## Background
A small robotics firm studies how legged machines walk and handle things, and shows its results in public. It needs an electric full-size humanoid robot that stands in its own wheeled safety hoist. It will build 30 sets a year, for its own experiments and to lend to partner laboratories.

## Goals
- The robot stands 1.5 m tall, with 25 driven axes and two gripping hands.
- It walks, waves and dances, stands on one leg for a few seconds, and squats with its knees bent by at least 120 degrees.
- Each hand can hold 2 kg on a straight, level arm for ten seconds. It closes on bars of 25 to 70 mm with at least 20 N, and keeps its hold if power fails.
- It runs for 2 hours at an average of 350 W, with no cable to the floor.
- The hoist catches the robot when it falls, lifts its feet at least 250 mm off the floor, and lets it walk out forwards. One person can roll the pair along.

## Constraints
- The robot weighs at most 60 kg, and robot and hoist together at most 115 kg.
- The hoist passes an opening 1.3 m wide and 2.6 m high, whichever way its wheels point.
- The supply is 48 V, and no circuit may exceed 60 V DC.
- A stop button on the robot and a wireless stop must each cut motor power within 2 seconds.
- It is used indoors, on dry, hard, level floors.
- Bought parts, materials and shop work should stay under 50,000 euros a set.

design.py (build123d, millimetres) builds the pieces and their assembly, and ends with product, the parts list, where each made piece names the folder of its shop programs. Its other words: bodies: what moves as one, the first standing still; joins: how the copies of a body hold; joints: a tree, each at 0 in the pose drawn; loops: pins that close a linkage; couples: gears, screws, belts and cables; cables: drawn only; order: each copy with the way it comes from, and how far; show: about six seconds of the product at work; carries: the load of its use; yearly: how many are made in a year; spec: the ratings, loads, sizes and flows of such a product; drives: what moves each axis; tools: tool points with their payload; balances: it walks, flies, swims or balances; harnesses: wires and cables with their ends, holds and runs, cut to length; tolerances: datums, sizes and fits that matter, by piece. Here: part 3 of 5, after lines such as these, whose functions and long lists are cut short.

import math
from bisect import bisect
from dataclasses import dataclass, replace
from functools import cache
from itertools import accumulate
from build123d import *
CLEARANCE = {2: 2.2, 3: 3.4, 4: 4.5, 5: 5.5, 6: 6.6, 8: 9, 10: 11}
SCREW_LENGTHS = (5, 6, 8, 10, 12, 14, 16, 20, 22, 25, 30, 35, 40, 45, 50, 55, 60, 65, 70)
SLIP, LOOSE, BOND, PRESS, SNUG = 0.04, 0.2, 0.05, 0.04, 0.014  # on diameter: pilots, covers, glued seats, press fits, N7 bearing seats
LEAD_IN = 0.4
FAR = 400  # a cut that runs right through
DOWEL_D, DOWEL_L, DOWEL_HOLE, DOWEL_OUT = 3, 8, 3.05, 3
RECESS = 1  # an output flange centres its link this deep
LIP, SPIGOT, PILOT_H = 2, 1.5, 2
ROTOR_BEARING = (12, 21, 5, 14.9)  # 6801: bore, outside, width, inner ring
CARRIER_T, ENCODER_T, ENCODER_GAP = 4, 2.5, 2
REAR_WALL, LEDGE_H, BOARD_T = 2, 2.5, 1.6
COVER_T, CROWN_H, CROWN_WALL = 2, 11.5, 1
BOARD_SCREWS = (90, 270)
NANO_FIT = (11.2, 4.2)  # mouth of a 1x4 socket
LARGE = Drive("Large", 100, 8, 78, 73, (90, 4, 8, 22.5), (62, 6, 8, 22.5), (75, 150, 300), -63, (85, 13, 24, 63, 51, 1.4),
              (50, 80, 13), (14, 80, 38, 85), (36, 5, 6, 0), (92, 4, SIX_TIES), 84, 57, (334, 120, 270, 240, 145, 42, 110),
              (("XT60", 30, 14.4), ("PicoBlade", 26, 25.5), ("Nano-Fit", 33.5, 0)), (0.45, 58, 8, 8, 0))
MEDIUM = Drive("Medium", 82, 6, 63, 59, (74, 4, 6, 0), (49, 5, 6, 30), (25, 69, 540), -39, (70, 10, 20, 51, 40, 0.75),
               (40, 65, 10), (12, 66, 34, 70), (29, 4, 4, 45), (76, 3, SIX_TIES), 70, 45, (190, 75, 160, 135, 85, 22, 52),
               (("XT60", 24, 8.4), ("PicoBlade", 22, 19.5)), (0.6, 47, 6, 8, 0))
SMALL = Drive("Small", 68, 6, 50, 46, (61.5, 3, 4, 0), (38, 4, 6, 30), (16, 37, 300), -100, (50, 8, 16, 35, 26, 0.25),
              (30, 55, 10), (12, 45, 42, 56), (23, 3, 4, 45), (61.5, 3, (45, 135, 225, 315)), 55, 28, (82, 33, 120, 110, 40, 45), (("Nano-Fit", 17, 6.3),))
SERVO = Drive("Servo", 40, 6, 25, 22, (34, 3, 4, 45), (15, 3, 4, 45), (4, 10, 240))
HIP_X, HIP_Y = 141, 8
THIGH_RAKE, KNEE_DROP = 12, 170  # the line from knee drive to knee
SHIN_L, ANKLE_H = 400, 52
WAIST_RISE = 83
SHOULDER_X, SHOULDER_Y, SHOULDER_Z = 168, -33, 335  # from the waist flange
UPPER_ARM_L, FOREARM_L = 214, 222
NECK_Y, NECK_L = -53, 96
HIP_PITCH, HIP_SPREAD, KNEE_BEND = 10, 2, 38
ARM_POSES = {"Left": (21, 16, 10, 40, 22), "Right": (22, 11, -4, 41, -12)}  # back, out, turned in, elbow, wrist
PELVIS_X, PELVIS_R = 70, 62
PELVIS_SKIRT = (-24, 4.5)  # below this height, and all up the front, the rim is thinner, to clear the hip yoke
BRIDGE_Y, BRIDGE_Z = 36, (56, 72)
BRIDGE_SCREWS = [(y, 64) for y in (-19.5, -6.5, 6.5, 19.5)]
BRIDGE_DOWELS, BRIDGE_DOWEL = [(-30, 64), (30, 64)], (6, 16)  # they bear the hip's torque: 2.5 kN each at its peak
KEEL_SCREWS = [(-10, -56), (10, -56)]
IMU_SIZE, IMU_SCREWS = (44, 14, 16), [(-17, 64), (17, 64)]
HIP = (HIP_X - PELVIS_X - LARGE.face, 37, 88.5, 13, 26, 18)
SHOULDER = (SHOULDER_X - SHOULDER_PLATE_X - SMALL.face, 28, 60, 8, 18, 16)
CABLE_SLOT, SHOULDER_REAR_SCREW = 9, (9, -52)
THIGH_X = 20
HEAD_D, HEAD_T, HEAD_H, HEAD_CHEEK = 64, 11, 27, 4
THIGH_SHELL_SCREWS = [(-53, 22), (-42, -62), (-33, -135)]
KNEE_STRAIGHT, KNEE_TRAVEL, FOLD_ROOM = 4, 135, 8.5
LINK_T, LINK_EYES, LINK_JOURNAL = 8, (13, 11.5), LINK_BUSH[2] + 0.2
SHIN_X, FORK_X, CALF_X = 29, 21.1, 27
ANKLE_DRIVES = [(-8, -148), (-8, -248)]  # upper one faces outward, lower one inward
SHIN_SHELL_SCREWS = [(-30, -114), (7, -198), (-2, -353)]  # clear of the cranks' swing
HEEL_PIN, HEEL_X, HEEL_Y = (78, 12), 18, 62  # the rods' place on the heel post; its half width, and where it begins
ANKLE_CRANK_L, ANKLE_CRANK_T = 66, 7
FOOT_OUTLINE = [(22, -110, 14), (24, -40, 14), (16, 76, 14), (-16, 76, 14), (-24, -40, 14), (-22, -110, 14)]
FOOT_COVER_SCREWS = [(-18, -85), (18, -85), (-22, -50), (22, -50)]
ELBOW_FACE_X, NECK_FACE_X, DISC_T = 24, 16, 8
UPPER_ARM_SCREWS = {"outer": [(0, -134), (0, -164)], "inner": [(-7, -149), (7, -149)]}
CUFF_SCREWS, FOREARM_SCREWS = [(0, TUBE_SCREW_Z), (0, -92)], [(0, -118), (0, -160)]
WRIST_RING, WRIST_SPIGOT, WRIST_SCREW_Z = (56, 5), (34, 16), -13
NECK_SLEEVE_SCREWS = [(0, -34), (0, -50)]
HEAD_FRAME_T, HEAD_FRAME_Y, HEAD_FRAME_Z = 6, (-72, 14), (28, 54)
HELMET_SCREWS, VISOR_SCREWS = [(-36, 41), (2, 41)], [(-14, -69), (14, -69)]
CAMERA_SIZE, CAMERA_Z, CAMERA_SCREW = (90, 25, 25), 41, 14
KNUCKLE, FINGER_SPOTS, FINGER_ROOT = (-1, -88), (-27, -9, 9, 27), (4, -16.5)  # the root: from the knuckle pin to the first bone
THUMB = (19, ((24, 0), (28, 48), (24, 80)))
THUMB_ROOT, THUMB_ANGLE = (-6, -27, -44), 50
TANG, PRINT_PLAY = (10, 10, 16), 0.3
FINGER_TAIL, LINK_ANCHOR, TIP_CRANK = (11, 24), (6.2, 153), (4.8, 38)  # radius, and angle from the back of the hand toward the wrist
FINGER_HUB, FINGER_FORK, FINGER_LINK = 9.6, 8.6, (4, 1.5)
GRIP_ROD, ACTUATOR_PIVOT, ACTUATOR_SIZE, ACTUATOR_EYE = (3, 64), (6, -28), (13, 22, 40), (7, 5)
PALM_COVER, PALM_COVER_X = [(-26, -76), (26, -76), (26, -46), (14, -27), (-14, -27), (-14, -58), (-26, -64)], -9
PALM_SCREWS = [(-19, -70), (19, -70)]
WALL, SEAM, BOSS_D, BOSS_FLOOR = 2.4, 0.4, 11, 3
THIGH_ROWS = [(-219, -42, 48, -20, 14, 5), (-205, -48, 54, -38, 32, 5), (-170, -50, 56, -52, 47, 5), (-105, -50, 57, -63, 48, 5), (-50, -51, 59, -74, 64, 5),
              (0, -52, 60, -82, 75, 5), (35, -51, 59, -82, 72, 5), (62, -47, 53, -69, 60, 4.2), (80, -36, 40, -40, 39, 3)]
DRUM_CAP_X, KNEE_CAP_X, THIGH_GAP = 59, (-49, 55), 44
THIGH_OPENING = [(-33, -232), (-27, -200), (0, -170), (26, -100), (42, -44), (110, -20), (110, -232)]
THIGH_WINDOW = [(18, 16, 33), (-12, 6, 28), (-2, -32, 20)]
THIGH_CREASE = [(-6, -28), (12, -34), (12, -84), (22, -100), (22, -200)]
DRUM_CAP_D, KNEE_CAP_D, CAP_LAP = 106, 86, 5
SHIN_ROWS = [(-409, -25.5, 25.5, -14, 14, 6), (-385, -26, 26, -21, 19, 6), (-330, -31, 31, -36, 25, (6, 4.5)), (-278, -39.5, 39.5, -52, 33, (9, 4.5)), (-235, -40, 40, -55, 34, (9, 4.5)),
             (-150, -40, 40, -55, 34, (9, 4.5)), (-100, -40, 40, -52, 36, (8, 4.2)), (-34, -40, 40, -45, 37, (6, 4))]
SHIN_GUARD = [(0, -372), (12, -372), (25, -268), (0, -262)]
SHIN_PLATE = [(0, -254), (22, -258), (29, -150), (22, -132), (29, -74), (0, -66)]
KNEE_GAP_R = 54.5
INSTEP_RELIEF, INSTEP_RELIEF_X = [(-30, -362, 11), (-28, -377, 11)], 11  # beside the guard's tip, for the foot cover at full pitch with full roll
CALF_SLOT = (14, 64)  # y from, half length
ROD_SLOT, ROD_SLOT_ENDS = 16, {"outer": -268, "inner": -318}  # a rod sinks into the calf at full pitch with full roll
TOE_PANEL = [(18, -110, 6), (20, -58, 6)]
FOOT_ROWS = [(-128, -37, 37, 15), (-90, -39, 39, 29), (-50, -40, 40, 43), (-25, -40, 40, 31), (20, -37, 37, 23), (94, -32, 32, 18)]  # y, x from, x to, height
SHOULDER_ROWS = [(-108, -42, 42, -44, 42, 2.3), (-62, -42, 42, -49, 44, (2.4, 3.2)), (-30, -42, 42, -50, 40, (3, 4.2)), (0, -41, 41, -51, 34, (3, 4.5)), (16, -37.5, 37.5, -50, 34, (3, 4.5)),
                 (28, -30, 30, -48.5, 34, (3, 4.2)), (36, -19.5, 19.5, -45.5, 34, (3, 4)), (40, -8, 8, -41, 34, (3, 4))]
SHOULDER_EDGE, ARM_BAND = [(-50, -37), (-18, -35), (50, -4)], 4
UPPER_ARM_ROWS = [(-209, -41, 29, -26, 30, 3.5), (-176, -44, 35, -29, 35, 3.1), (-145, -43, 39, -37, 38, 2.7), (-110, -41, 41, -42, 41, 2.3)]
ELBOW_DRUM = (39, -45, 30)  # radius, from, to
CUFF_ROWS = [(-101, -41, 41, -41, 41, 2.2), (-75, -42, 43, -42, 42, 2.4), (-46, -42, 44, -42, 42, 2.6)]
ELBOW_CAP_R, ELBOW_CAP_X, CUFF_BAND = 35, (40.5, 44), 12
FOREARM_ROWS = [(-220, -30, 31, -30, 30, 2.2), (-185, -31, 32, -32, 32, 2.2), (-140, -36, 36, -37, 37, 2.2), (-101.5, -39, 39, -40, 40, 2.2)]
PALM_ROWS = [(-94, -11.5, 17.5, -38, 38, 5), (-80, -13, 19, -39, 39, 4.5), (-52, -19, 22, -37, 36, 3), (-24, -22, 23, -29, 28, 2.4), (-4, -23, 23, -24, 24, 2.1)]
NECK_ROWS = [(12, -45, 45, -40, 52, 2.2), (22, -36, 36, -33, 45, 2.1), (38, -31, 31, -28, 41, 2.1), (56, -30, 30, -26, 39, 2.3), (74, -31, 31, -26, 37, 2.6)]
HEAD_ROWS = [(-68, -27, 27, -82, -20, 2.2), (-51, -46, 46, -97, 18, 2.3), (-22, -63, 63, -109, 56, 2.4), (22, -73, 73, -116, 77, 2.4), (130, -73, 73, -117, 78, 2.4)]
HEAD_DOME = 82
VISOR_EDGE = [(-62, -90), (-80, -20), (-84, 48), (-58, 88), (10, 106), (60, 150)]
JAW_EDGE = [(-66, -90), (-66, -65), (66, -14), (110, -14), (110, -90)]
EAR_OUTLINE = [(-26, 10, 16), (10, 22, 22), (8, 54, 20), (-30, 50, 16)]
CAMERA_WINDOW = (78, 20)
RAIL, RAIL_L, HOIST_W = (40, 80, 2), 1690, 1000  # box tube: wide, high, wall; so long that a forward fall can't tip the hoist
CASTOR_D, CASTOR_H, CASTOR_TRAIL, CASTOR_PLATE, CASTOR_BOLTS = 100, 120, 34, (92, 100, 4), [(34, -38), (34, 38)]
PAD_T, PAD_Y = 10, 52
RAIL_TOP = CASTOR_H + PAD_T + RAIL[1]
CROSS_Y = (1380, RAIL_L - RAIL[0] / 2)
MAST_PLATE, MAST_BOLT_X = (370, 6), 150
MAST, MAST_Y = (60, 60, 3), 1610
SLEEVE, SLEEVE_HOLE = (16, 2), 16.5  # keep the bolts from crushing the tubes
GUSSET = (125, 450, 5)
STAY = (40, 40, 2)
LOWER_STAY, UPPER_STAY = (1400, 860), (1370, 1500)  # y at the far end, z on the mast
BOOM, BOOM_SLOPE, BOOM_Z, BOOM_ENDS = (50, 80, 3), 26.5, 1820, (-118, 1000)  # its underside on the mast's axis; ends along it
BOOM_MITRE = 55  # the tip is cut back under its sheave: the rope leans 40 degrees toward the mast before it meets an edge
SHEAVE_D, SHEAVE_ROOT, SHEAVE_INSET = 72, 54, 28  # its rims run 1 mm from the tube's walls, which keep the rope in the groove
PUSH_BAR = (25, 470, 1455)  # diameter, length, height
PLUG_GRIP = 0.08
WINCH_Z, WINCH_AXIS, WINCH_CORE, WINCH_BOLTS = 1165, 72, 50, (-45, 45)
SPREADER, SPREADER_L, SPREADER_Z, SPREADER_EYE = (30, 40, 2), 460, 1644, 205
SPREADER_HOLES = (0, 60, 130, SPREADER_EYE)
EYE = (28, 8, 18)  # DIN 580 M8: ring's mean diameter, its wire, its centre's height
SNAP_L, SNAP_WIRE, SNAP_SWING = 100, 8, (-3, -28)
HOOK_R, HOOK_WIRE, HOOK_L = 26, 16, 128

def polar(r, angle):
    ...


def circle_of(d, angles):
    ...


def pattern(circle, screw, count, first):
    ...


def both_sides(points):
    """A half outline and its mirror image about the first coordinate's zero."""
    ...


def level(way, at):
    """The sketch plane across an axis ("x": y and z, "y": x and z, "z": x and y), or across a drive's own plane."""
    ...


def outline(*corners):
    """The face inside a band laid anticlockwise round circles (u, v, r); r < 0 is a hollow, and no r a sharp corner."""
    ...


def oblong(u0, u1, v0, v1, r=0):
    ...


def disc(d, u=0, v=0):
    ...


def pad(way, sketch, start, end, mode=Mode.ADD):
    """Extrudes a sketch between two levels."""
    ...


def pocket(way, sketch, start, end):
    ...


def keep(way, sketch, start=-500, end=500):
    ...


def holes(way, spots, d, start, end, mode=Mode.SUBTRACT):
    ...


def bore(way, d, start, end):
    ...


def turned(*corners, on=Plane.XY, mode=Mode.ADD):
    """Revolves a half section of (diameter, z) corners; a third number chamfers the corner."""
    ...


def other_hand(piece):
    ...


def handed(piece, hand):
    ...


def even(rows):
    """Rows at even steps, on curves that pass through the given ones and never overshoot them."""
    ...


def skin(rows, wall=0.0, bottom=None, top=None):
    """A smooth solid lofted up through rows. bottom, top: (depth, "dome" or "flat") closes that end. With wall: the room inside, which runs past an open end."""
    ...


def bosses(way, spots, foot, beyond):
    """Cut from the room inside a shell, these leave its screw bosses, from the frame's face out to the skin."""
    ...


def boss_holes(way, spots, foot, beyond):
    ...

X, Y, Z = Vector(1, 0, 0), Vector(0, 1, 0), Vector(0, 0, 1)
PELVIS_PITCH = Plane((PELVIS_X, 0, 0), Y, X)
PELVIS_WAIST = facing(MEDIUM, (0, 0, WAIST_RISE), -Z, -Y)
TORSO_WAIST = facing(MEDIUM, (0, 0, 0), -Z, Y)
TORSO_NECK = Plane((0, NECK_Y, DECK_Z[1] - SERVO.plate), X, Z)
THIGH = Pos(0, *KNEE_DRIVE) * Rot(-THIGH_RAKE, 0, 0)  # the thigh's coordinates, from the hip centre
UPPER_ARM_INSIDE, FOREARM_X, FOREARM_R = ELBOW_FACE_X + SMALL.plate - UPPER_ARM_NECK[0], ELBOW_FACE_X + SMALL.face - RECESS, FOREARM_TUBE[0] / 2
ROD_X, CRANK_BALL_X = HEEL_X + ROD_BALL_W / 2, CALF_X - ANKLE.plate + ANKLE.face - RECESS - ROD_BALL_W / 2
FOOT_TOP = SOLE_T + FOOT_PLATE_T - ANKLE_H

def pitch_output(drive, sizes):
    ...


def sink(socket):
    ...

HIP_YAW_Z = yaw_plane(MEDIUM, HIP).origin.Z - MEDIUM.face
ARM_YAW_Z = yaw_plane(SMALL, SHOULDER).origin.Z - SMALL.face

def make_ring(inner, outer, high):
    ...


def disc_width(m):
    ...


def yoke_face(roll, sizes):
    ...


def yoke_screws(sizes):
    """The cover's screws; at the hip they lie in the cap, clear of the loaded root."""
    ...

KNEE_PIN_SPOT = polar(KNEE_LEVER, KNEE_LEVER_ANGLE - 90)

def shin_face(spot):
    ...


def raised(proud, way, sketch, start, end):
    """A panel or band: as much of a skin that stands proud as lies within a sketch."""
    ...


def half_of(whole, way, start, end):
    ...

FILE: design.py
@cache
def thigh_shell():
    knee = [(0, -KNEE_DROP)]
    with BuildPart() as room:
        add(skin(THIGH_ROWS, WALL))
        for side in (1, -1):
            bosses("x", THIGH_SHELL_SCREWS, side * THIGH_X, side * FAR)
    with BuildPart() as crease:
        pad("y", outline(*THIGH_CREASE, *((x + 3, z + 2) for x, z in THIGH_CREASE[::-1])), -FAR, 0)
        add(skin(THIGH_ROWS, -1), mode=Mode.INTERSECT)
    with BuildPart() as shell:
        add(skin(THIGH_ROWS))
        add(crease.part)
        add(room.part, mode=Mode.SUBTRACT)
        for spots, d, face, way in (([(0, 0)], DRUM_CAP_D, DRUM_CAP_X, 1), (knee, KNEE_CAP_D, KNEE_CAP_X[1], 1), (knee, KNEE_CAP_D, KNEE_CAP_X[0], -1)):  # seats of the round caps
            holes("x", spots, d + 3, face - way * 4.5, face, Mode.ADD)
            holes("x", spots, d + 1, face, way * FAR)
            holes("x", spots, d - 2 * CAP_LAP, face - way * 10, face)
        pocket("x", oblong(-12, 30, -56, -36), THIGH_X, DRUM_CAP_X - 1.8)  # for the knee drive's plugs
        pocket("x", outline((38, 76, 8), (47, 69, 8)), 0, THIGH_GAP)  # the hip's cable comes in
        pocket("x", outline(*THIGH_OPENING), -THIGH_GAP, THIGH_GAP)
        pocket("x", outline(*THIGH_WINDOW), -FAR, -THIGH_X)
        bore(Plane(THIGH.inverse()), HEAD_D + 3, HIP_YAW_Z - HEAD_H, 0)
        for side in (1, -1):
            boss_holes("x", THIGH_SHELL_SCREWS, side * THIGH_X, side * FAR)
    return shell.part


@cache
def make_thigh_shell(hand, half):
    return handed(half_of(thigh_shell(), "x", *((SEAM / 2, FAR) if half == "outer" else (-FAR, -SEAM / 2))), hand)


@cache
def make_drum_cap():
    spigot = DRUM_CAP_D - 2 * CAP_LAP - 0.2
    with BuildPart() as cap:
        turned((0, 0), (spigot - 4, 0), (spigot - 4, -1.2), (spigot, -1.2, LEAD_IN), (spigot, 0), (DRUM_CAP_D, 0), (DRUM_CAP_D, 2, 1), (0, 2))
    return cap.part


@cache
def make_knee_cap(tail):
    spigot = KNEE_CAP_D - 2 * CAP_LAP - 0.2
    with BuildPart() as cap:
        turned((0, 2), (spigot - 8, 2), (spigot - 4, -2), (spigot, -2, LEAD_IN), (spigot, 0), (KNEE_CAP_D, 0), (KNEE_CAP_D, 2.5), (KNEE_CAP_D - 8, 5), (66, 5), (62, 7), (0, 7))
        if tail:  # runs up the thigh
            pad("z", outline((36, -17), (68, -9, 3), (68, 9, 3), (36, 17)), 2.2, 4.6)
    return cap.part


@cache
def shin_shell():
    """The half toward +x."""
    with BuildPart() as room:
        add(skin(SHIN_ROWS, WALL - 0.4))
        for spot in SHIN_SHELL_SCREWS:
            bosses("x", [spot], shin_face(spot), FAR)
    with BuildPart() as guard:
        for panel in (SHIN_GUARD, SHIN_PLATE):
            pad("y", outline(*both_sides(panel)), -FAR, 0)
        add(skin(SHIN_ROWS, -1.5), mode=Mode.INTERSECT)
    with BuildPart() as shell:
        add(skin(SHIN_ROWS))
        add(guard.part)
        keep("x", oblong(-FAR, FAR, -2 * FAR, 0), SEAM / 2, FAR)
        add(room.part, mode=Mode.SUBTRACT)
        bore("x", 2 * KNEE_GAP_R, 0, FAR)
        pocket("x", outline((8, -50), (60, -122), (60, 0), (8, 0)), -FAR, FAR)  # clears the folded thigh
        pocket("y", oblong(-20, 20, -SHIN_L - 30, 38 - SHIN_L, 8), -FAR, FAR)  # clears the foot's lugs
        pocket("x", outline(*INSTEP_RELIEF), INSTEP_RELIEF_X, FAR)
        holes("x", [(0, -SHIN_L)], 15, 0, FAR)
        for spot in SHIN_SHELL_SCREWS:
            boss_holes("x", [spot], shin_face(spot), FAR)
    return shell.part


@cache
def make_shin_shell(hand, half):
    _, z = ANKLE_DRIVES[half == "inner"]
    with BuildPart() as shell:
        add(shin_shell())
        pocket("x", oblong(CALF_SLOT[0], FAR, z - CALF_SLOT[1], z + CALF_SLOT[1], 4), 0, CALF_X + ANKLE_CRANK_T + 1.8)  # the crank swings out through the calf
        pocket("y", outline((CRANK_BALL_X, z, ROD_SLOT / 2), (CRANK_BALL_X + 1, ROD_SLOT_ENDS[half], ROD_SLOT / 2)), CALF_SLOT[0], FAR)
        if half == "inner":
            holes("x", [KNEE_PIN_SPOT], 2 * LINK_EYES[1] + 4, 0, FAR)  # clears the knee link's eye
    return shell.part if (hand == "Left") == (half == "outer") else other_hand(shell.part)


@cache
def make_foot_cover():
    lying = Plane((0, 0, FOOT_TOP - 1), -X, Y)
    rows = [(y, x0, x1, -high, high, 7) for y, x0, x1, high in FOOT_ROWS]
    with BuildPart() as room:
        add(lying * skin(rows, WALL))
        keep("z", outline(*((x, y, r - WALL) for x, y, r in FOOT_OUTLINE)))
        holes("z", FOOT_COVER_SCREWS, 9, -FAR, FAR)
    with BuildPart() as cover:
        add(lying * skin(rows))
        add(raised(lying * skin(rows, -1), "z", outline(*both_sides(TOE_PANEL)), FOOT_TOP, FAR))
        keep("z", outline(*FOOT_OUTLINE), FOOT_TOP, FAR)
        add(room.part, mode=Mode.SUBTRACT)
        pocket("z", outline(*both_sides([(22, -46), (25, 20), (HEEL_X + 1, 45), (HEEL_X + 1, FAR)])), -FAR, FAR)
        holes("z", FOOT_COVER_SCREWS, 4, FOOT_TOP, FOOT_TOP + 8)  # heat-set inserts
    return cover.part


@cache
def shoulder_shell():
    face, low = yoke_face(SMALL, SHOULDER), SHOULDER_ROWS[0][0]
    with BuildPart() as room:
        add(skin(SHOULDER_ROWS[:4], WALL))
        keep("y", oblong(-FAR, FAR, -FAR, FAR), face, FAR)
        pad("y", outline((0, 0, SMALL.flange / 2 + 5), (-SHOULDER[4] - 2, -SHOULDER[2] - 1), (SHOULDER[4] + 2, -SHOULDER[2] - 1)), face, -20)
        for side in (1, -1):
            bosses("x", [SHOULDER_REAR_SCREW], side * (SMALL.d / 2 + 1), side * FAR)
    with BuildPart() as band:
        add(skin(SHOULDER_ROWS[:4], -1.2))
        keep("z", oblong(-FAR, FAR, -FAR, FAR), low + 1.5, low + 1.5 + ARM_BAND)
    with BuildPart() as shell:
        add(skin(SHOULDER_ROWS))
        add(band.part)
        pocket("y", outline(*SHOULDER_EDGE, (50, FAR), (-50, FAR)) + disc(SMALL.d + 7), face + 7.5, FAR)  # the roll drive shows here
        add(room.part, mode=Mode.SUBTRACT)
        pocket("y", oblong(-18, 18, -SHOULDER[2] - 6, 0, 6), 0, FAR)  # plugs and cable loop
        boss_holes("y", yoke_screws(SHOULDER), face, -FAR)
        for side in (1, -1):
            boss_holes("x", [SHOULDER_REAR_SCREW], side * (SMALL.d / 2 + 1), side * FAR)
    return shell.part


@cache
def make_shoulder_shell(hand, half):
    return handed(half_of(shoulder_shell(), "y", *((-FAR, 2) if half == "front" else (2 + SEAM, FAR))), hand)


@cache
def upper_arm_shell():
    r, inner, outer = ELBOW_DRUM
    elbow = Plane((0, 0, -UPPER_ARM_L), Y, X)
    with BuildPart() as room:
        add(skin(UPPER_ARM_ROWS, WALL - 0.4))
        turned((0, inner + 2), (2 * r - 4, inner + 2, 5), (2 * r - 4, outer + 20), (0, outer + 20), on=elbow)
        pad(elbow, oblong(-20, 20, 0, r - 0.5, 3), ELBOW_FACE_X + 3, FAR)  # clears the upper arm link and the folded forearm
        bosses("x", UPPER_ARM_SCREWS["outer"], ELBOW_FACE_X + SMALL.plate, FAR)
        bosses("x", UPPER_ARM_SCREWS["inner"], UPPER_ARM_INSIDE, -FAR)
    with BuildPart() as shell:
        add(skin(UPPER_ARM_ROWS))
        turned((0, inner), (2 * r, inner, 6), (2 * r, outer), (0, outer), on=elbow)
        add(room.part, mode=Mode.SUBTRACT)
        boss_holes("x", UPPER_ARM_SCREWS["outer"], ELBOW_FACE_X + SMALL.plate, FAR)
        boss_holes("x", UPPER_ARM_SCREWS["inner"], UPPER_ARM_INSIDE, -FAR)
    return shell.part


@cache
def make_upper_arm_shell(hand, half):
    with BuildPart() as inside:
        pad("x", oblong(-FAR, FAR, -FAR, FAR), -FAR, SEAM / 2 if half == "outer" else -SEAM / 2)
        holes("x", UPPER_ARM_SCREWS["inner"], BOSS_D + 1, -1, UPPER_ARM_INSIDE + 1, Mode.ADD)
    with BuildPart() as shell:
        add(upper_arm_shell())
        add(inside.part, mode=Mode.SUBTRACT if half == "outer" else Mode.INTERSECT)
    return handed(shell.part, hand)

@cache
def make_elbow_cuff(hand):
    with BuildPart() as room:
        add(skin(CUFF_ROWS, WALL))
        bosses("x", CUFF_SCREWS, FOREARM_R, FAR)
    with BuildPart() as cuff:
        pad("x", outline((0, 0, ELBOW_CAP_R), (-45, -42, -20), (-17, -62, 6), (17, -62, 6), (45, -42, -20)), *ELBOW_CAP_X)
        turned((0, 0), (2 * ELBOW_CAP_R - 6, 0), (2 * ELBOW_CAP_R - 12, 1.5), (0, 1.5), on=level("x", ELBOW_CAP_X[1]))
        add(skin(CUFF_ROWS))
        add(raised(skin(CUFF_ROWS, -0.8), "z", disc(FAR), CUFF_ROWS[0][0] + 1, CUFF_ROWS[0][0] + CUFF_BAND))
        add(room.part, mode=Mode.SUBTRACT)
        pocket("x", outline((-8, -45), (-60, -45), (-60, -86)), -FAR, ELBOW_CAP_X[0])  # lets the elbow fold
        boss_holes("x", CUFF_SCREWS, FOREARM_R, FAR)
    return handed(cuff.part, hand)


def sleeve(rows, screws, face):
    """A tube that slides over a link and is screwed to its outer face."""
    with BuildPart() as room:
        add(skin(rows, WALL - 0.4))
        bosses("x", screws, face, FAR)
    with BuildPart() as tube:
        add(skin(rows))
        add(room.part, mode=Mode.SUBTRACT)
        boss_holes("x", screws, face, FAR)
    return tube.part


@cache
def make_forearm_shell():
    return sleeve(FOREARM_ROWS, FOREARM_SCREWS, FOREARM_R)


@cache
def make_neck_sleeve():
    return sleeve(NECK_ROWS, [(y, -z) for y, z in NECK_SLEEVE_SCREWS], NECK_FACE_X + SERVO.plate)


# ======== Hands ========
FINGER_PLACES = [Pos(KNUCKLE[0], y, KNUCKLE[1]) for y in FINGER_SPOTS]
THUMB_PLACE = Pos(THUMB_ROOT) * Rot(-THUMB_ANGLE, 0, 0) * Rot(0, 0, -90)


def beside(spot, reach, angle):
    return tuple(u + v for u, v in zip(spot, polar(reach, angle)))


TAIL_SPOT, ANCHOR_SPOT = beside(KNUCKLE, *FINGER_TAIL), beside(KNUCKLE, *LINK_ANCHOR)
ACTUATOR_L = math.dist(ACTUATOR_PIVOT, TAIL_SPOT)
ACTUATOR = Pos(ACTUATOR_PIVOT[0], 0, ACTUATOR_PIVOT[1]) * Rot(0, math.degrees(math.asin((ACTUATOR_PIVOT[0] - TAIL_SPOT[0]) / ACTUATOR_L)), 0)
ACTUATOR_SOCKET = ((0, ACTUATOR_SIZE[1] / 2, -26), "y", "z", *NANO_FIT)


@cache
def whole_palm():
    thumb = Plane(THUMB_PLACE)
    with BuildPart() as palm:
        add(skin(PALM_ROWS))
        pad(thumb, oblong(-14, 14, -12, 12, 8), -TANG[2] / 2, 16)  # ball of the thumb
        pocket(thumb, oblong(-13, 13, -11, 11, 4), -TANG[2] / 2, -40)
    return palm.part


@cache
def make_left_palm():
    thick, wide, deep = (size + PRINT_PLAY for size in TANG)
    (x, z), slot = KNUCKLE, TANG[1] / 2 + PRINT_PLAY
    back, wrist = x + FINGER_TAIL[0] + 4, -WRIST_RING[1] - WRIST_SPIGOT[1]
    with BuildPart() as palm:
        add(whole_palm())
        pocket(Plane(THUMB_PLACE), oblong(-thick / 2, thick / 2, -wide / 2, wide / 2), -deep, deep / 2)
        bore(Plane(THUMB_PLACE * Rot(90, 0, 0)), DOWEL_D, -40, 40)
        pocket("y", oblong(-FAR, x, -FAR, z) - disc(17, x, z), -FAR, FAR)  # the fingers close round this edge
        for y in FINGER_SPOTS:
            pocket("y", outline((-FAR, -FAR), (back, -FAR), (back, z + 11), (x + 3, z + 11), (x, z + 5.5), (-FAR, z + 5.5)), y - slot, y + slot)
        pocket("y", oblong(x + 4.8, back, -FAR, z + 11), FINGER_SPOTS[0], FINGER_SPOTS[-1])
        pocket("x", oblong(-12, 12, z + 10, wrist), PALM_COVER_X, back + 2.5)  # for the actuator
        pocket("x", outline((0, -62), (27, -58, 4), (25, -48, 4), (12, -29), (0, -29)), PALM_COVER_X, 11)  # for its plug
        pocket("x", outline(*PALM_COVER), -FAR, PALM_COVER_X)
        holes("x", PALM_SCREWS, 4, PALM_COVER_X, PALM_COVER_X + 8)  # heat-set inserts
        holes("y", [KNUCKLE, ACTUATOR_PIVOT], DOWEL_D, -FAR, FAR)
        holes("y", [ANCHOR_SPOT], 2, -FAR, FAR)
        holes("y", [TAIL_SPOT], GRIP_ROD[0] + 0.5, 0, FAR)
        bore("z", WRIST_SPIGOT[0] + PRINT_PLAY, 0, wrist)
        for side in (1, -1):
            boss_holes("y", [(0, WRIST_SCREW_Z)], side * WRIST_SPIGOT[0] / 2, side * FAR)
    return palm.part


@cache
def make_right_palm():
    return other_hand(make_left_palm())


@cache
def make_palm_cover(hand):
    with BuildPart() as cover:
        add(whole_palm())
        keep("x", offset(outline(*PALM_COVER), -PRINT_PLAY, mode=Mode.PRIVATE), -FAR, PALM_COVER_X)
        boss_holes("x", PALM_SCREWS, PALM_COVER_X, -FAR)
    return handed(cover.part, hand)


def knuckles(sizes, root=FINGER_ROOT):
    return list(accumulate(sizes[1], lambda spot, bone: beside(spot, bone[0], -90 - bone[1]), initial=root))


def bone(sizes, k, spot):
    """A finger's bone, with the knuckle at its root."""
    size, (length, curl) = sizes[0] - 1.2 * k, sizes[1][k]
    holes("y", [spot], size - 0.6, 1.5 - size / 2, size / 2 - 1.5, Mode.ADD)
    block = Solid.make_box(size - 1.5, size, length - 2, Plane((0.75 - size / 2, -size / 2, 1 - length)))
    add(Pos(spot[0], 0, spot[1]) * Rot(0, curl, 0) * block.fillet(5.2, block.edges()))


def link_ends(sizes):
    return polar(*LINK_ANCHOR), beside(knuckles(sizes)[1], *TIP_CRANK)


@cache
def make_finger(sizes):
    """A finger's first bone, pinned at the origin: a tang with a tail, a slot for the link, and a fork for the tip."""
    half, (root, middle, *_) = sizes[0] / 2, knuckles(sizes)
    slot, fork = FINGER_LINK[1] / 2 + PRINT_PLAY, FINGER_FORK / 2
    with BuildPart() as finger:
        bone(sizes, 0, root)
        holes("y", [middle], 11, 0.5 - half, half - 0.5, Mode.ADD)
        pocket("y", Pos(middle) * Rot(0, 0, -sizes[1][0][1]) * (outline((20, 3), (0, 3), (-20, 23), (-20, -20), (20, -20)) - disc(11)), -half, half)  # the tip folds in here
        holes("y", [middle], sizes[0] - 1.2, -fork, fork)
        for end in ((*root, 4.2), (*polar(*FINGER_TAIL), 3.5)):
            pad("y", outline((0, 0, FINGER_HUB / 2), end), -TANG[1] / 2, TANG[1] / 2)
        pocket("y", outline((-20, 0), (middle[0] - 20, middle[1]), (middle[0] + 7.6, middle[1]), (0, -8), (0, 8), (-20, 8)), -slot, slot)
        bore("y", DOWEL_D + LOOSE, -half, half)
        holes("y", [polar(*FINGER_TAIL)], GRIP_ROD[0] + 0.1, -half, half)
        holes("y", [middle], 2, -half, half)
    return finger.part


@cache
def make_fingertip(sizes):
    """The two outer bones in one piece"""
    half, (_, middle, last, _) = sizes[0] / 2, knuckles(sizes)
    slot, tongue = FINGER_LINK[1] / 2 + PRINT_PLAY, FINGER_FORK / 2 - PRINT_PLAY
    with BuildPart() as tip:
        bone(sizes, 1, middle)
        bone(sizes, 2, last)
        along = Pos(middle) * Rot(0, 0, -sizes[1][1][1])
        relief = along * outline((20, -1), (20, 20), (-20, 20), (-20, -23), (0, -3), (0, -1))
        pocket("y", relief - disc(sizes[0] - 1.8, *middle), -half, half)
        for side in (1, -1):
            pocket("y", relief + disc(11 + 2 * PRINT_PLAY, *middle), side * tongue, side * half)
        pocket("y", Pos(middle) * outline((0, -1.5), (20, -1.5), (20, 20), (-20, 20), (-20, 4)), -slot, slot)
        holes("y", [middle], 2 + LOOSE, -half, half)
        holes("y", link_ends(sizes)[1:], 2, -half, half)
    return tip.part


@cache
def make_finger_link(sizes):
    (wide, thick), length = FINGER_LINK, math.dist(*link_ends(sizes))
    with BuildPart() as link:
        pad("y", outline((0, 0, wide / 2), (0, -length, wide / 2)), -thick / 2, thick / 2)
        holes("y", [(0, 0), (0, -length)], 2.1, -thick, thick)
    return link.part


@cache
def make_thumb():
    """Three curled bones on a square tang; the fingers close against the palm and its ball, and it has no drive"""
    spots = knuckles(THUMB, (0, -TANG[2] / 2 - THUMB[0] / 2))
    with BuildPart() as thumb:
        pad("z", oblong(-TANG[0] / 2, TANG[0] / 2, -TANG[1] / 2, TANG[1] / 2), spots[0][1], TANG[2] / 2)
        bore("y", DOWEL_D + 0.1, -TANG[1], TANG[1])
        for k in range(3):
            bone(THUMB, k, spots[k])
    return thumb.part


@cache
def make_actuator_case():
    (thick, wide, long), (eye, lug) = ACTUATOR_SIZE, ACTUATOR_EYE
    with BuildPart() as case:
        pad("z", oblong(-thick / 2, thick / 2, -wide / 2, wide / 2, 3), -4, -4 - long)
        for side in (1, -1):
            pad("y", outline((0, 0, eye / 2), (0, -5, eye / 2)), side * (wide / 2 - lug), side * wide / 2)
        bore("y", DOWEL_HOLE, -wide, wide)
        bore("z", lug + SLIP, -8, -FAR)
        sink(ACTUATOR_SOCKET)
    return case.part


@cache
def make_actuator_rod():
    eye, d = ACTUATOR_EYE
    with BuildPart() as rod:
        pad("z", disc(d), 2, ACTUATOR_SIZE[2] + 4)
        pad("y", disc(eye) - disc(DOWEL_HOLE), -3, 3)
    return rod.part


# ======== Head, about the neck's pitch axis ========
def head_skin(wall=0.0):
    return skin(HEAD_ROWS, wall, top=(HEAD_DOME, "dome"))


def visor_zone(gap=0):
    return Pos(-gap, gap) * outline(*VISOR_EDGE, (-FAR, VISOR_EDGE[-1][1]), (-FAR, VISOR_EDGE[0][1]))


def camera_window(grow=0):
    wide, high = CAMERA_WINDOW
    return outline(((wide - high) / 2, CAMERA_Z, high / 2 + grow), ((high - wide) / 2, CAMERA_Z, high / 2 + grow))


@cache
def make_visor():
    low = HEAD_FRAME_Z[0]
    with BuildPart() as rim:
        pad("y", camera_window(3), -FAR, 0)
        add(head_skin(-1.5), mode=Mode.INTERSECT)
    with BuildPart() as shelf:  # passes under the camera to the head frame
        pad("z", oblong(-24, 24, -FAR, VISOR_SCREWS[0][1] + 6, 4), low - 8, low)
        add(head_skin(WALL / 2), mode=Mode.INTERSECT)
        boss_holes("z", VISOR_SCREWS, low, -FAR)
    with BuildPart() as shroud:  # shuts the head off round the camera's glass
        pad("y", camera_window(2), -FAR, HEAD_FRAME_Y[0] - CAMERA_SIZE[1] - PRINT_PLAY)
        add(head_skin(WALL / 2), mode=Mode.INTERSECT)
    with BuildPart() as visor:  # opaque: the camera looks out through a rimmed slot
        add(head_skin())
        add(rim.part)
        keep("x", visor_zone(SEAM))
        add(head_skin(WALL), mode=Mode.SUBTRACT)
        pocket("x", outline(*JAW_EDGE), -FAR, FAR)
        add(shroud.part)
        pocket("y", camera_window(), -FAR, 0)
        add(shelf.part)
    return visor.part


HELMET_FOOT, EAR_X = NECK_FACE_X + SERVO.face - RECESS + HEAD_FRAME_T, 64


@cache
def make_helmet_half(hand):
    with BuildPart() as room:
        add(head_skin(WALL))
        bosses("x", HELMET_SCREWS, HELMET_FOOT, FAR)
        pocket("x", outline(*((y, z, r + WALL) for y, z, r in EAR_OUTLINE)), EAR_X - WALL, FAR)
    with BuildPart() as helmet:
        add(head_skin())
        keep("x", oblong(-FAR, FAR, -FAR, FAR), SEAM / 2, FAR)
        pocket("x", visor_zone(), -FAR, FAR)
        pocket("x", outline(*JAW_EDGE), -FAR, FAR)
        add(room.part, mode=Mode.SUBTRACT)
        pocket("x", outline(*EAR_OUTLINE), EAR_X, FAR)
        boss_holes("x", HELMET_SCREWS, HELMET_FOOT, FAR)
    return handed(helmet.part, hand)


@cache
def make_ear_panel(hand):
    with BuildPart() as panel:
        pad("x", outline(*((y, z, r - SEAM) for y, z, r in EAR_OUTLINE)), EAR_X, FAR)
        add(head_skin(-1.5), mode=Mode.INTERSECT)
        holes("x", HELMET_SCREWS, CLEARANCE[3], EAR_X, FAR)  # a key reaches the helmet's captive screws
    return handed(panel.part, hand)


# ======== Hoist ========
MAST_FOOT = RAIL_TOP + MAST_PLATE[1]
MAST_FRONT, MAST_REAR = MAST_Y - MAST[1] / 2, MAST_Y + MAST[1] / 2
MAST_BOLTS = both_sides([(MAST_BOLT_X, y) for y in CROSS_Y])
BOOM_PLACE = Pos(0, MAST_Y, BOOM_Z) * Rot(90 - BOOM_SLOPE, 0, 0) * Pos(0, BOOM[1] / 2, 0)
SHEAVE_SPOTS = [(0, BOOM_ENDS[0] + SHEAVE_INSET), (0, BOOM_ENDS[1] - SHEAVE_INSET)]


def under_boom(y):
    return BOOM_Z + (MAST_Y - y) * math.tan(math.radians(BOOM_SLOPE))


def stay_sizes(upper):
    """A stay's length, its lean from the mast, and the mitres of its lower and upper end."""
    y, z = UPPER_STAY if upper else LOWER_STAY
    run, rise = MAST_FRONT - y, under_boom(y) - z if upper else z - MAST_FOOT
    lean = math.degrees(math.atan2(run, rise))
    return (math.hypot(run, rise), lean, 90 - lean, -BOOM_SLOPE - lean) if upper else (math.hypot(run, rise), -lean, lean, lean - 90)


def box_tube(size, start, end, low=0, high=0):
    """Box tube along z, its ends mitred across y."""
    wide, deep, wall = size
    a, b = (deep * math.tan(math.radians(mitre)) for mitre in (low, high))
    pad("x", outline((-deep, start - a), (deep, start + a), (deep, end + b), (-deep, end - b)), -wide, wide)
    keep("z", oblong(-wide / 2, wide / 2, -deep / 2, deep / 2, 2 * wall) - oblong(wall - wide / 2, wide / 2 - wall, wall - deep / 2, deep / 2 - wall, wall), start - 200, end + 200)


@cache
def make_hoist_leg():
    with BuildPart() as leg:
        box_tube(RAIL, 0, RAIL_L)
    return leg.part


@cache
def make_cross_member():
    half = HOIST_W / 2 - RAIL[0]
    with BuildPart() as member:
        box_tube(RAIL, -half, half)
        for d, wall in ((CLEARANCE[10], -FAR), (SLEEVE_HOLE, FAR)):
            holes("y", [(0, -MAST_BOLT_X), (0, MAST_BOLT_X)], d, 0, wall)
    return member.part


@cache
def make_castor_pad():
    wide, long, _ = CASTOR_PLATE
    with BuildPart() as plate:
        pad("z", oblong(-wide / 2, wide / 2, -long / 2, long / 2, 10), 0, PAD_T)
        holes("z", both_sides(CASTOR_BOLTS), 8, 0, PAD_T)
    return plate.part


@cache
def make_mast_plate():
    with BuildPart() as plate:
        pad("z", oblong(-MAST_PLATE[0] / 2, MAST_PLATE[0] / 2, CROSS_Y[0] - RAIL[0] / 2, RAIL_L, 20), 0, MAST_PLATE[1])
        holes("z", MAST_BOLTS, CLEARANCE[10], 0, MAST_PLATE[1])
        holes("z", [(0, MAST_Y), (0, LOWER_STAY[0])], 12, 0, MAST_PLATE[1])  # vents of the welded tubes
    return plate.part


@cache
def make_mast():
    with BuildPart() as mast:
        box_tube(MAST, MAST_FOOT, BOOM_Z, 0, -BOOM_SLOPE)
        for d, wall in ((CLEARANCE[8], -FAR), (SLEEVE_HOLE, FAR)):
            holes("y", [(0, WINCH_Z + z) for z in WINCH_BOLTS], d, 0, wall)
    return mast.part


def make_crush_sleeve(tube):
    d, wall = SLEEVE
    return make_ring(d - 2 * wall, d, tube[1] - tube[2])


@cache
def make_gusset():
    wide, high, thick = GUSSET
    with BuildPart() as gusset:
        pad("z", outline((0, 0), (wide, 0), (wide, 10), (8, high), (0, high)), 0, thick)
    return gusset.part


@cache
def make_stay(upper):
    length, _, low, high = stay_sizes(upper)
    with BuildPart() as stay:
        box_tube(STAY, 0, length, low, high)
    return stay.part


@cache
def make_boom():
    with BuildPart() as boom:
        box_tube(BOOM, *BOOM_ENDS, 0, BOOM_MITRE)
        holes("x", SHEAVE_SPOTS, 10.5, -FAR, FAR)
    return boom.part


@cache
def make_push_bar():
    d, length, _ = PUSH_BAR
    with BuildPart() as bar:
        pad("z", disc(d) - disc(d - 4), -length / 2, length / 2)
    return bar.part


@cache
def make_spreader():
    with BuildPart() as bar:
        box_tube(SPREADER, -SPREADER_L / 2, SPREADER_L / 2)
        holes("y", [(0, z) for z, _ in both_sides([(z, 0) for z in SPREADER_HOLES])], CLEARANCE[8], -FAR, FAR)
    return bar.part


@cache
def make_tube_plug():
    wide, deep, wall = RAIL
    with BuildPart() as plug:
        pad("z", oblong(-wide / 2, wide / 2, -deep / 2, deep / 2, 2 * wall), 0, 4)
        pad("z", oblong(wall - wide / 2, wide / 2 - wall, wall - deep / 2, deep / 2 - wall, wall) - oblong(4 - wide / 2, wide / 2 - 4, 4 - deep / 2, deep / 2 - 4), -12, 0)
    return plug.part


@cache
def make_bar_plug():
    d = PUSH_BAR[0]
    shank = d - 4 + PLUG_GRIP
    with BuildPart() as plug:
        turned((d - 8, -12), (shank, -12, 0.8), (shank, 0), (d, 0), (d, 3, 1), (0, 3), (0, 0), (d - 8, 0))
    return plug.part


@cache
def make_castor_fork():
    (wide, long, thick), axle = CASTOR_PLATE, (-CASTOR_TRAIL, CASTOR_D / 2 - CASTOR_H)
    with BuildPart() as fork:
        pad("y", outline((*axle, 12), (28, -14), (-38, -14), (-38, -17)), -21, 21)
        pocket("y", oblong(-FAR, FAR, -FAR, -16.5), -18.5, 18.5)
        turned((0, -14), (64, -14, 2), (64, -thick - 1, 2), (40, -thick - 1), (40, -thick), (0, -thick))
        holes("y", [axle], 10, -25, 25, Mode.ADD)
    return fork.part


@cache
def make_castor_brake():
    with BuildPart() as pedal:
        pad("y", outline((-38, -14), (-76, -14), (-100, -42), (-97, -44), (-75, -16.5), (-38, -16.5)), -15, 15)
    return pedal.part


@cache
def make_castor_plate():
    wide, long, thick = CASTOR_PLATE
    with BuildPart() as plate:
        pad("z", oblong(-wide / 2, wide / 2, -long / 2, long / 2, 10), -thick, 0)
        holes("z", both_sides(CASTOR_BOLTS), CLEARANCE[8], -thick, 0)
    return plate.part


@cache
def make_castor_wheel():
    with BuildPart() as wheel:
        turned((10.1, -18), (26, -18), (26, -7), (68, -7), (74, -16), (CASTOR_D, -16, 4), (CASTOR_D, 16, 4), (74, 16), (68, 7), (26, 7), (26, 18), (10.1, 18))
    return wheel.part


@cache
def make_sheave():
    half = BOOM[0] / 2 - BOOM[2] - 0.3
    with BuildPart() as sheave:
        turned((10.1, -half), (22, -half), (22, -8), (SHEAVE_D, -8), (SHEAVE_D, -6.5), (SHEAVE_ROOT, 0), (SHEAVE_D, 6.5), (SHEAVE_D, 8), (22, 8), (22, half), (10.1, half))
    return sheave.part


@cache
def make_winch_frame():
    with BuildPart() as frame:  # its base lies on z = 0, the drum turns about y
        pad("y", outline((-70, 0), (70, 0), (40, WINCH_AXIS, 24), (-40, WINCH_AXIS, 24)), -33, 33)
        pocket("y", oblong(-FAR, FAR, 3, FAR), -30, 30)
        holes("y", [(0, WINCH_AXIS)], 14.1, -FAR, FAR)
        holes("z", [(x, 0) for x in WINCH_BOLTS], CLEARANCE[8], 0, 3)
    return frame.part


@cache
def make_winch_drum():
    with BuildPart() as drum:
        turned((0, -38), (14, -38), (14, -29.7), (104, -29.7), (104, -27), (WINCH_CORE, -27), (WINCH_CORE, 27), (104, 27), (104, 29.7), (14, 29.7), (14, 52), (0, 52))
        pad("z", outline((0, 0, 14), (130, 0, 11)), 46, 52)
        holes("z", [(130, 0)], 22, 52, 130, Mode.ADD)
    return drum.part


@cache
def make_eye_bolt():
    ring, wire, centre = EYE
    with BuildPart() as bolt:
        turned((0, -52), (8, -52, 0.8), (8, 0), (20, 0), (16, 6), (0, 6))
        add(Solid.make_torus(ring / 2, wire / 2, Plane((0, 0, centre), Z, Y)))
    return bolt.part


@cache
def make_snap_hook():
    with BuildPart() as hook:  # DIN 5299 C, hanging from its narrow end
        path = Plane.XZ * outline((0, -8, 8 + SNAP_WIRE / 2), (0, SNAP_WIRE + 24 - SNAP_L, 20)).outer_wire()
        sweep(Plane(path @ 0, z_dir=path % 0) * disc(SNAP_WIRE), path)
    return hook.part


@cache
def make_load_hook():
    with BuildPart() as hook:  # the load bears at the origin
        add(Solid.make_torus(HOOK_R, HOOK_WIRE / 2, Plane((0, 0, HOOK_R - HOOK_WIRE / 2), Vector(2, 0, 1), Y), major_angle=240))
        pad("y", outline((-22, 32, 9.5), (-1, 76, 8)), -7, 7)
        pad("y", outline((2, 68, 1), (19, 25, 1)), -4, 4)  # its sprung safety latch, drawn shut
        add(Solid.make_torus(17, 5, Plane((0, 0, HOOK_L - 32), Z, Y)))
    return hook.part


# ======== Layout: every copy's place and body, the joints, and the order of assembly ========
BASE = "pelvis and hoist"
PLACES, BODIES = {}, {BASE: []}
JOINS, JOINTS, LOOPS, COUPLES, DRIVES, ORDER = [], [], [], [], [], []
SCREWS, FITTED = {}, {}
STANDARD = {"Cap": "ISO4762", "Countersunk": "ISO10642", "Button": "ISO7380", "Hexagon": "ISO4017"}
# The two ankle drives share both axes. Each axis is listed at the torque of one drive, which both axes have at once; either alone has twice that
LINKED = {"* knee crank": ("* knee", 1, None), "* upper ankle crank": ("* ankle pitch", HEEL_PIN[0] / ANKLE_CRANK_L, "* ankle roll"),
          "* lower ankle crank": ("* ankle roll", ROD_X / ANKLE_CRANK_L, "* ankle pitch")}
FLIP = Rot(180, 0, 0)


def on(frame, way, at=0, spot=(0, 0), out=1):
    """A place on a link's face, its z along the axis (out = 1) or against it."""
    plane = level(way, at)
    upright = out > 0 if way != "y" else out < 0
    return frame * plane.location * Pos(*spot) * (Pos() if upright else FLIP)


class Bench:
    """Steps of assembly. All is given for the left side; the right side's bench (side = -1) mirrors it."""

    def __init__(self, side=1, name=None):
        self.side, self.hand = side, "Left" if side > 0 else "Right"
        self.name, self.steps = name, [] if name else ORDER

    def named(self, word):
        return word.replace("*", self.hand.lower())

    def aside(self, name):
        return Bench(self.side, self.named(name))

    def point(self, frame, at=(0, 0, 0)):
        x, y, z = (frame * Pos(at)).position
        return [x * self.side, y, z]

    def way(self, frame, along=Z):
        return [b - a for a, b in zip(self.point(frame), self.point(frame, along))]

    def place(self, piece, frame, body, even="y"):
        """Names a copy. even: the piece's own axis across which it is symmetric, or was mirrored."""
        x, z = (Vector(self.way(frame, along)) * (self.side if even == axis else 1) for axis, along in (("x", X), ("z", Z)))
        PLACES.setdefault(piece, []).append(Plane(self.point(frame), x, z).location)
        BODIES.setdefault(self.named(body), []).append(name := f"{piece}-{len(PLACES[piece])}")
        return name

    def step(self, names, frame, along=Z, travel=60):
        self.steps.append({"put": list(names)} | ({"from": self.way(frame, along), "travel": travel} if any("put" in step for step in self.steps) else {}))

    def put(self, piece, frame, body, along=Z, travel=60, even="y"):
        self.step([name := self.place(piece, frame, body, even)], frame, along, travel)
        return name

    def by_way(self, frame, *moves):
        """The last step comes in by several straight moves, given from its place outward."""
        self.steps[-1] = {"put": self.steps[-1]["put"], "path": [self.way(frame, move) for move in moves]}

    def fit(self, group, frame, along=Z, travel=60):
        ORDER.append({"group": group.name, "steps": group.steps})
        self.step(["@" + group.name], frame, along, travel)

    @property
    def arm(self):
        return arm_frames(*ARM_POSES[self.hand])

    def screws(self, kind, d, reach, seats, body):
        """Screws of the longest stock length within reach, their heads on these seats."""
        length = reach if reach > SCREW_LENGTHS[-1] else max(size for size in SCREW_LENGTHS if size <= reach)
        SCREWS[piece := f"{kind} screw M{d}x{length}"] = (kind, d, length)
        self.step([self.place(piece, seat, body) for seat in seats], seats[0], Z, length + 45)

    def dowels(self, piece, seats, host, body, travel=30):
        """Pins that are pressed into their host; they are oversize as sold, and drawn at nominal size"""
        self.step(pins := [self.place(piece, seat, body) for seat in seats], seats[0], Z, travel)
        JOINS.extend([pin, host, "press"] for pin in pins)

    def diamond_pins(self, frame, spots, z, body):
        """Pins that hold a piloted reducer part against turning. Each is pressed in with its relief along the radius, which leaves the centring to the pilot."""
        seats = [frame * Pos(x, y * self.side, z) * Rot(0, 0, math.degrees(math.atan2(y * self.side, x))) for x, y in spots]
        self.step(pins := [self.place("Diamond pin", seat, body) for seat in seats], frame, -Z)
        return pins

    def face_screws(self, kind, d, reach, frame, way, at, spots, out, body):
        self.screws(kind, d, reach, [on(frame, way, at, spot, out) for spot in spots], body)

    def shell_screws(self, frame, way, foot, spots, out, body):
        self.face_screws("Button", 3, 8, frame, way, foot + out * BOSS_FLOOR, spots, out, body)

    def hinge(self, name, parent, child, frame, along, limits=None, **more):
        axis = [v * self.side for v in self.way(frame, along)]
        JOINTS.append({"name": self.named(name), "type": "hinge", "on": self.named(parent), "moves": self.named(child), "at": self.point(frame), "axis": axis}
                      | ({"range": list(limits)} if limits else {}) | more)


def build_module(bench, m, joint, case, flange, fixed, moving, yoke=None):
    """Builds one joint module aside. case and flange: the drive's plane as its housing and as its output are turned."""
    unit, spin = bench.aside(joint + " module"), joint + " rotor"
    at, out = (lambda z: case * Pos(0, 0, z)), (lambda z: flange * Pos(0, 0, z))
    size, rear, web = m.size.name, at(m.z_ring - m.size.z_ring), m.z_gear - CARRIER_T
    housing = unit.put(f"{size} gear housing", case, fixed)
    pegs = unit.diamond_pins(case, m.ring_dowels, m.z_gear - SPIGOT - DOWEL_OUT, fixed)
    rollers = [unit.place(f"{size} roller bearing outer ring", at(m.z_gear), fixed), unit.place(f"{size} roller bearing inner ring", at(m.z_gear), moving)]
    unit.step(rollers, case, -Z)
    shaft = unit.put(f"{m.name} output shaft", flange, moving, Z, 80)
    dowel = unit.put("Dowel pin", flange * Pos(m.output[0] / 2, 0, m.face + DOWEL_OUT - DOWEL_L), moving)
    keys = unit.diamond_pins(flange, m.hub_dowels, m.z_gear - DOWEL_OUT, moving)
    carrier = unit.put(f"{m.name} reducer output", flange, moving, -Z, 70)
    unit.face_screws("Countersunk", m.hub[1], CARRIER_T + 2.5 * m.hub[1], flange, "z", web, pattern(*m.hub), -1, moving)
    unit.put(f"{m.name} reducer ring", case, fixed, -Z, 70)
    for k in (1, 2) if m.cycloid else ():
        unit.put(f"{m.name} reducer disc", out(web - k * disc_width(m)), moving, -Z, 70)

    core, nose, wide = bench.aside(joint + " rotor set"), web - 0.5, ROTOR_BEARING[2]
    sleeve = core.put(f"{m.name} rotor shaft", case, spin)
    cam = core.put(f"{m.name} reducer input", at(m.z_ring - 0.5), spin)
    rotor = core.put(f"{size} rotor", at(m.z_motor - m.motor[1] / 2 - 2), spin, -Z)
    for z, along in ((nose - wide, Z), (m.z_encoder + ENCODER_T + 0.5, -Z)):
        core.step(rings := [core.place("Rotor bearing outer ring", at(z), spin), core.place("Rotor bearing inner ring", at(z), moving)], case, along)
        JOINS.extend([[rings[0], sleeve, "press"], [rings[1], shaft, "press"]])  # the inner ring is only a push fit, js5
    motor_ring = core.put("Motor encoder ring", at(m.z_encoder), spin, -Z)
    unit.fit(core, case, -Z, 70)
    output_ring = unit.put("Output encoder ring", out(m.z_encoder), moving, -Z)

    motor = bench.aside(joint + " stator set")
    can = motor.put(f"{size} motor housing", rear, fixed)
    stator = motor.put(f"{size} stator", at(m.z_motor), fixed)
    unit.fit(motor, case, -Z, 70)
    board = unit.put(f"{size} driver board", at(m.z_board) * FLIP, fixed)
    unit.face_screws("Cap", 2, 5, case, "z", m.z_board - BOARD_T, circle_of(m.board_circle, BOARD_SCREWS), -1, fixed)
    cover = unit.put(f"{size} driver cover", rear, fixed, -Z)
    head = m.z_back - COVER_T
    if yoke:
        unit.put(yoke[0], yoke[1], fixed, Z, even="x")
        head -= yoke[2]
    unit.face_screws("Cap", m.ties[1], -head - 1, case, "z", head, circle_of(m.ties[0], m.ties[2]), -1, fixed)

    JOINS.extend([*([pin, housing, "press"] for pin in pegs), *([pin, shaft, "press"] for pin in (dowel, *keys))])  # the dowel is oversize as sold, drawn at nominal size
    JOINS.extend([ring, seat, "glue"] for ring, seat in ((cam, sleeve), (rotor, sleeve), (motor_ring, sleeve), (output_ring, shaft), (stator, can)))  # retaining compound
    JOINS.append([stator, board, "solder"])
    bench.hinge(spin, fixed, spin, case, Z)
    sense = Vector(next(j for j in JOINTS if j["name"] == bench.named(joint))["axis"]).dot(Vector(JOINTS[-1]["axis"]))
    COUPLES.append({"follows": bench.named(spin), "drive": bench.named(joint), "ratio": m.ratio * round(sense), "between": [cam, carrier], "unit": True})
    drive(bench, m, joint, stator, rotor, board=board, cover=cover, case=case)
    return unit


def build_servo(bench, joint, case, flange, fixed, moving):
    unit = bench.aside(joint + " servo")
    unit.step(pair := [unit.place("Servo case", case, fixed), unit.place("Servo output", flange, moving)], case)
    drive(bench, SERVO, joint, *pair, servo=pair[0], case=case)
    return unit


def drive(bench, m, joint, stator, rotor, **parts):
    """Lists a drive at the axis that it moves; through cranks and rods that is not its own."""
    axis, lever, shared = LINKED.get(joint, (joint, 1, None))
    rated, peak, speed = m.rating
    DRIVES.append({"joint": bench.named(axis), "by": [stator, rotor], "rated": int(rated * lever), "peak": int(peak * lever), "speed": int(speed / max(lever, 1))}
                  | ({"with": bench.named(shared)} if shared else {}))
    FITTED[bench.named(joint)] = parts | {"drive": m}


def mount(bench, m, joint, case, flange, fixed, moving, travel=80):
    """Builds a drive and screws it to the plate that carries it."""
    unit = build_servo(bench, joint, case, flange, fixed, moving) if m is SERVO else build_module(bench, m, joint, case, flange, fixed, moving)
    bench.fit(unit, case, -Z, travel)
    bench.face_screws("Countersunk", m.mount[1], m.plate + 2.2 * m.mount[1], case, "z", m.plate, pattern(*m.mount), 1, fixed)


def flange_screws(bench, m, flange, body, thick=None, floor=None):
    head = m.face + floor if floor else m.face - RECESS + thick
    bench.face_screws("Cap" if floor else "Countersunk", m.output[1], head - 1, flange, "z", head, pattern(*m.output), 1, body)


def leg_frames(hip):
    pitch = hip * Rot(-HIP_PITCH, 0, 0)
    roll = pitch * Rot(0, -HIP_SPREAD, 0)
    shin = roll * THIGH * Pos(0, 0, -KNEE_DROP) * Rot(KNEE_BEND, 0, 0)
    up = (shin.inverse() * Pos(shin.position + Z)).position  # the ankle lays the sole flat
    cross = shin * Pos(0, 0, -SHIN_L) * Rot(-math.degrees(math.atan2(up.Y, up.Z)), 0, 0)
    return {"hip": pitch, "yoke": roll, "thigh": roll * THIGH, "shin": shin, "cross": cross, "foot": cross * Rot(0, math.degrees(math.asin(up.X)), 0)}


def arm_frames(back, spread, twist, bend, wrist):
    shoulder = TORSO * Pos(SHOULDER_X, SHOULDER_Y, SHOULDER_Z) * Rot(back, 0, 0)
    yoke = shoulder * Rot(0, -spread, 0)
    upper = yoke * Rot(0, 0, -twist)
    fore = upper * Pos(0, 0, -UPPER_ARM_L) * Rot(-bend, 0, 0)
    return {"shoulder": shoulder, "yoke": yoke, "upper": upper, "fore": fore, "hand": fore * Pos(0, 0, -FOREARM_L) * Rot(0, 0, wrist)}


PELVIS = Pos(0, HIP_Y, ANKLE_H - leg_frames(Pos())["foot"].position.Z)
TORSO = PELVIS * Pos(0, 0, WAIST_RISE)
LEG = leg_frames(PELVIS * Pos(HIP_X, 0, 0))
NECK = TORSO * TORSO_NECK.offset(SERVO.face).location
HEAD = NECK * Pos(0, 0, NECK_L)
SHIN_LEAN = KNEE_BEND - HIP_PITCH - THIGH_RAKE
main, sides = Bench(), (Bench(1), Bench(-1))

main.hinge("waist", BASE, "torso", TORSO, Z, (-42, 42))
main.hinge("neck yaw", "torso", "neck", NECK, Z, (-75, 75))
main.hinge("neck pitch", "neck", "head", HEAD, X, (-30, 20))  # helmet on neck, chin on collar
for b in sides:
    b.hinge("* hip pitch", BASE, "* hip", LEG["hip"], -X, (-40 - HIP_PITCH, 87 - HIP_PITCH))
    b.hinge("* hip roll", "* hip", "* hip yoke", LEG["hip"], -Y, (-19 - HIP_SPREAD, 19 - HIP_SPREAD))
    b.hinge("* hip yaw", "* hip yoke", "* thigh", LEG["yoke"] * Pos(0, 0, HIP_YAW_Z), Z, (-36, 32))
    b.hinge("* knee", "* thigh", "* shin", LEG["shin"], X, (KNEE_STRAIGHT - KNEE_BEND, KNEE_STRAIGHT + KNEE_TRAVEL - KNEE_BEND),
            after={b.named("* ankle pitch"): 45 - SHIN_LEAN})  # as in a squat
    b.hinge("* ankle pitch", "* shin", "* ankle cross", LEG["cross"], -X, (-20 - SHIN_LEAN, 45 - SHIN_LEAN))
    b.hinge("* ankle roll", "* ankle cross", "* foot", LEG["cross"], Y, (-30 - HIP_SPREAD, 30 - HIP_SPREAD))
    back, spread, twist, bend, wrist = ARM_POSES[b.hand]
    b.hinge("* shoulder pitch", "torso", "* shoulder", b.arm["shoulder"], -X, (back - 50, back + 180))
    b.hinge("* shoulder roll", "* shoulder", "* shoulder yoke", b.arm["shoulder"], -Y, (-10 - spread, 120 - spread))
    b.hinge("* shoulder yaw", "* shoulder yoke", "* upper arm", b.arm["yoke"] * Pos(0, 0, ARM_YAW_Z), Z, (twist - 110, twist + 110))
    b.hinge("* elbow", "* upper arm", "* forearm", b.arm["fore"], -X, (-bend, 120 - bend))  # the cuff meets the upper arm at 123 degrees
    b.hinge("* wrist", "* forearm", "* hand", b.arm["hand"], Z, (-75 - wrist, 75 - wrist))


def assemble_pelvis():
    main.put("Torso base", TORSO, "torso")
    mount(main, MEDIUM, "waist", TORSO * TORSO_WAIST.location, PELVIS * PELVIS_WAIST.location, "torso", BASE)
    main.put("Pelvis bridge", PELVIS, BASE, -Z)
    flange_screws(main, MEDIUM, PELVIS * PELVIS_WAIST.location, BASE, floor=18)
    main.put("Inertial unit", PELVIS, BASE, Y)
    main.face_screws("Cap", 3, 10, PELVIS, "y", BRIDGE_Y + 4, IMU_SCREWS, 1, BASE)
    for b in sides:
        cheek = b.aside("* pelvis side")
        cheek.put(f"{b.hand} pelvis plate", PELVIS, BASE, even="x")
        mount(cheek, LARGE, "* hip pitch", PELVIS * PELVIS_PITCH.location, LEG["hip"] * pitch_output(LARGE, HIP).location, BASE, "* hip")
        b.dowels("Bridge dowel", [on(PELVIS, "x", PELVIS_X - BRIDGE_DOWEL[1] / 2 - 1, spot) for spot in BRIDGE_DOWELS], "Pelvis bridge-1", BASE)
        b.fit(cheek, PELVIS, X, 90)
        b.face_screws("Countersunk", 5, 20, PELVIS, "x", PELVIS_X + LARGE.plate, BRIDGE_SCREWS, 1, BASE)
    main.put("Pelvis keel", PELVIS, BASE, -Z)
    for b in sides:
        b.face_screws("Countersunk", 3, 12, PELVIS, "x", PELVIS_X + PELVIS_SKIRT[1], KEEL_SCREWS, 1, BASE)
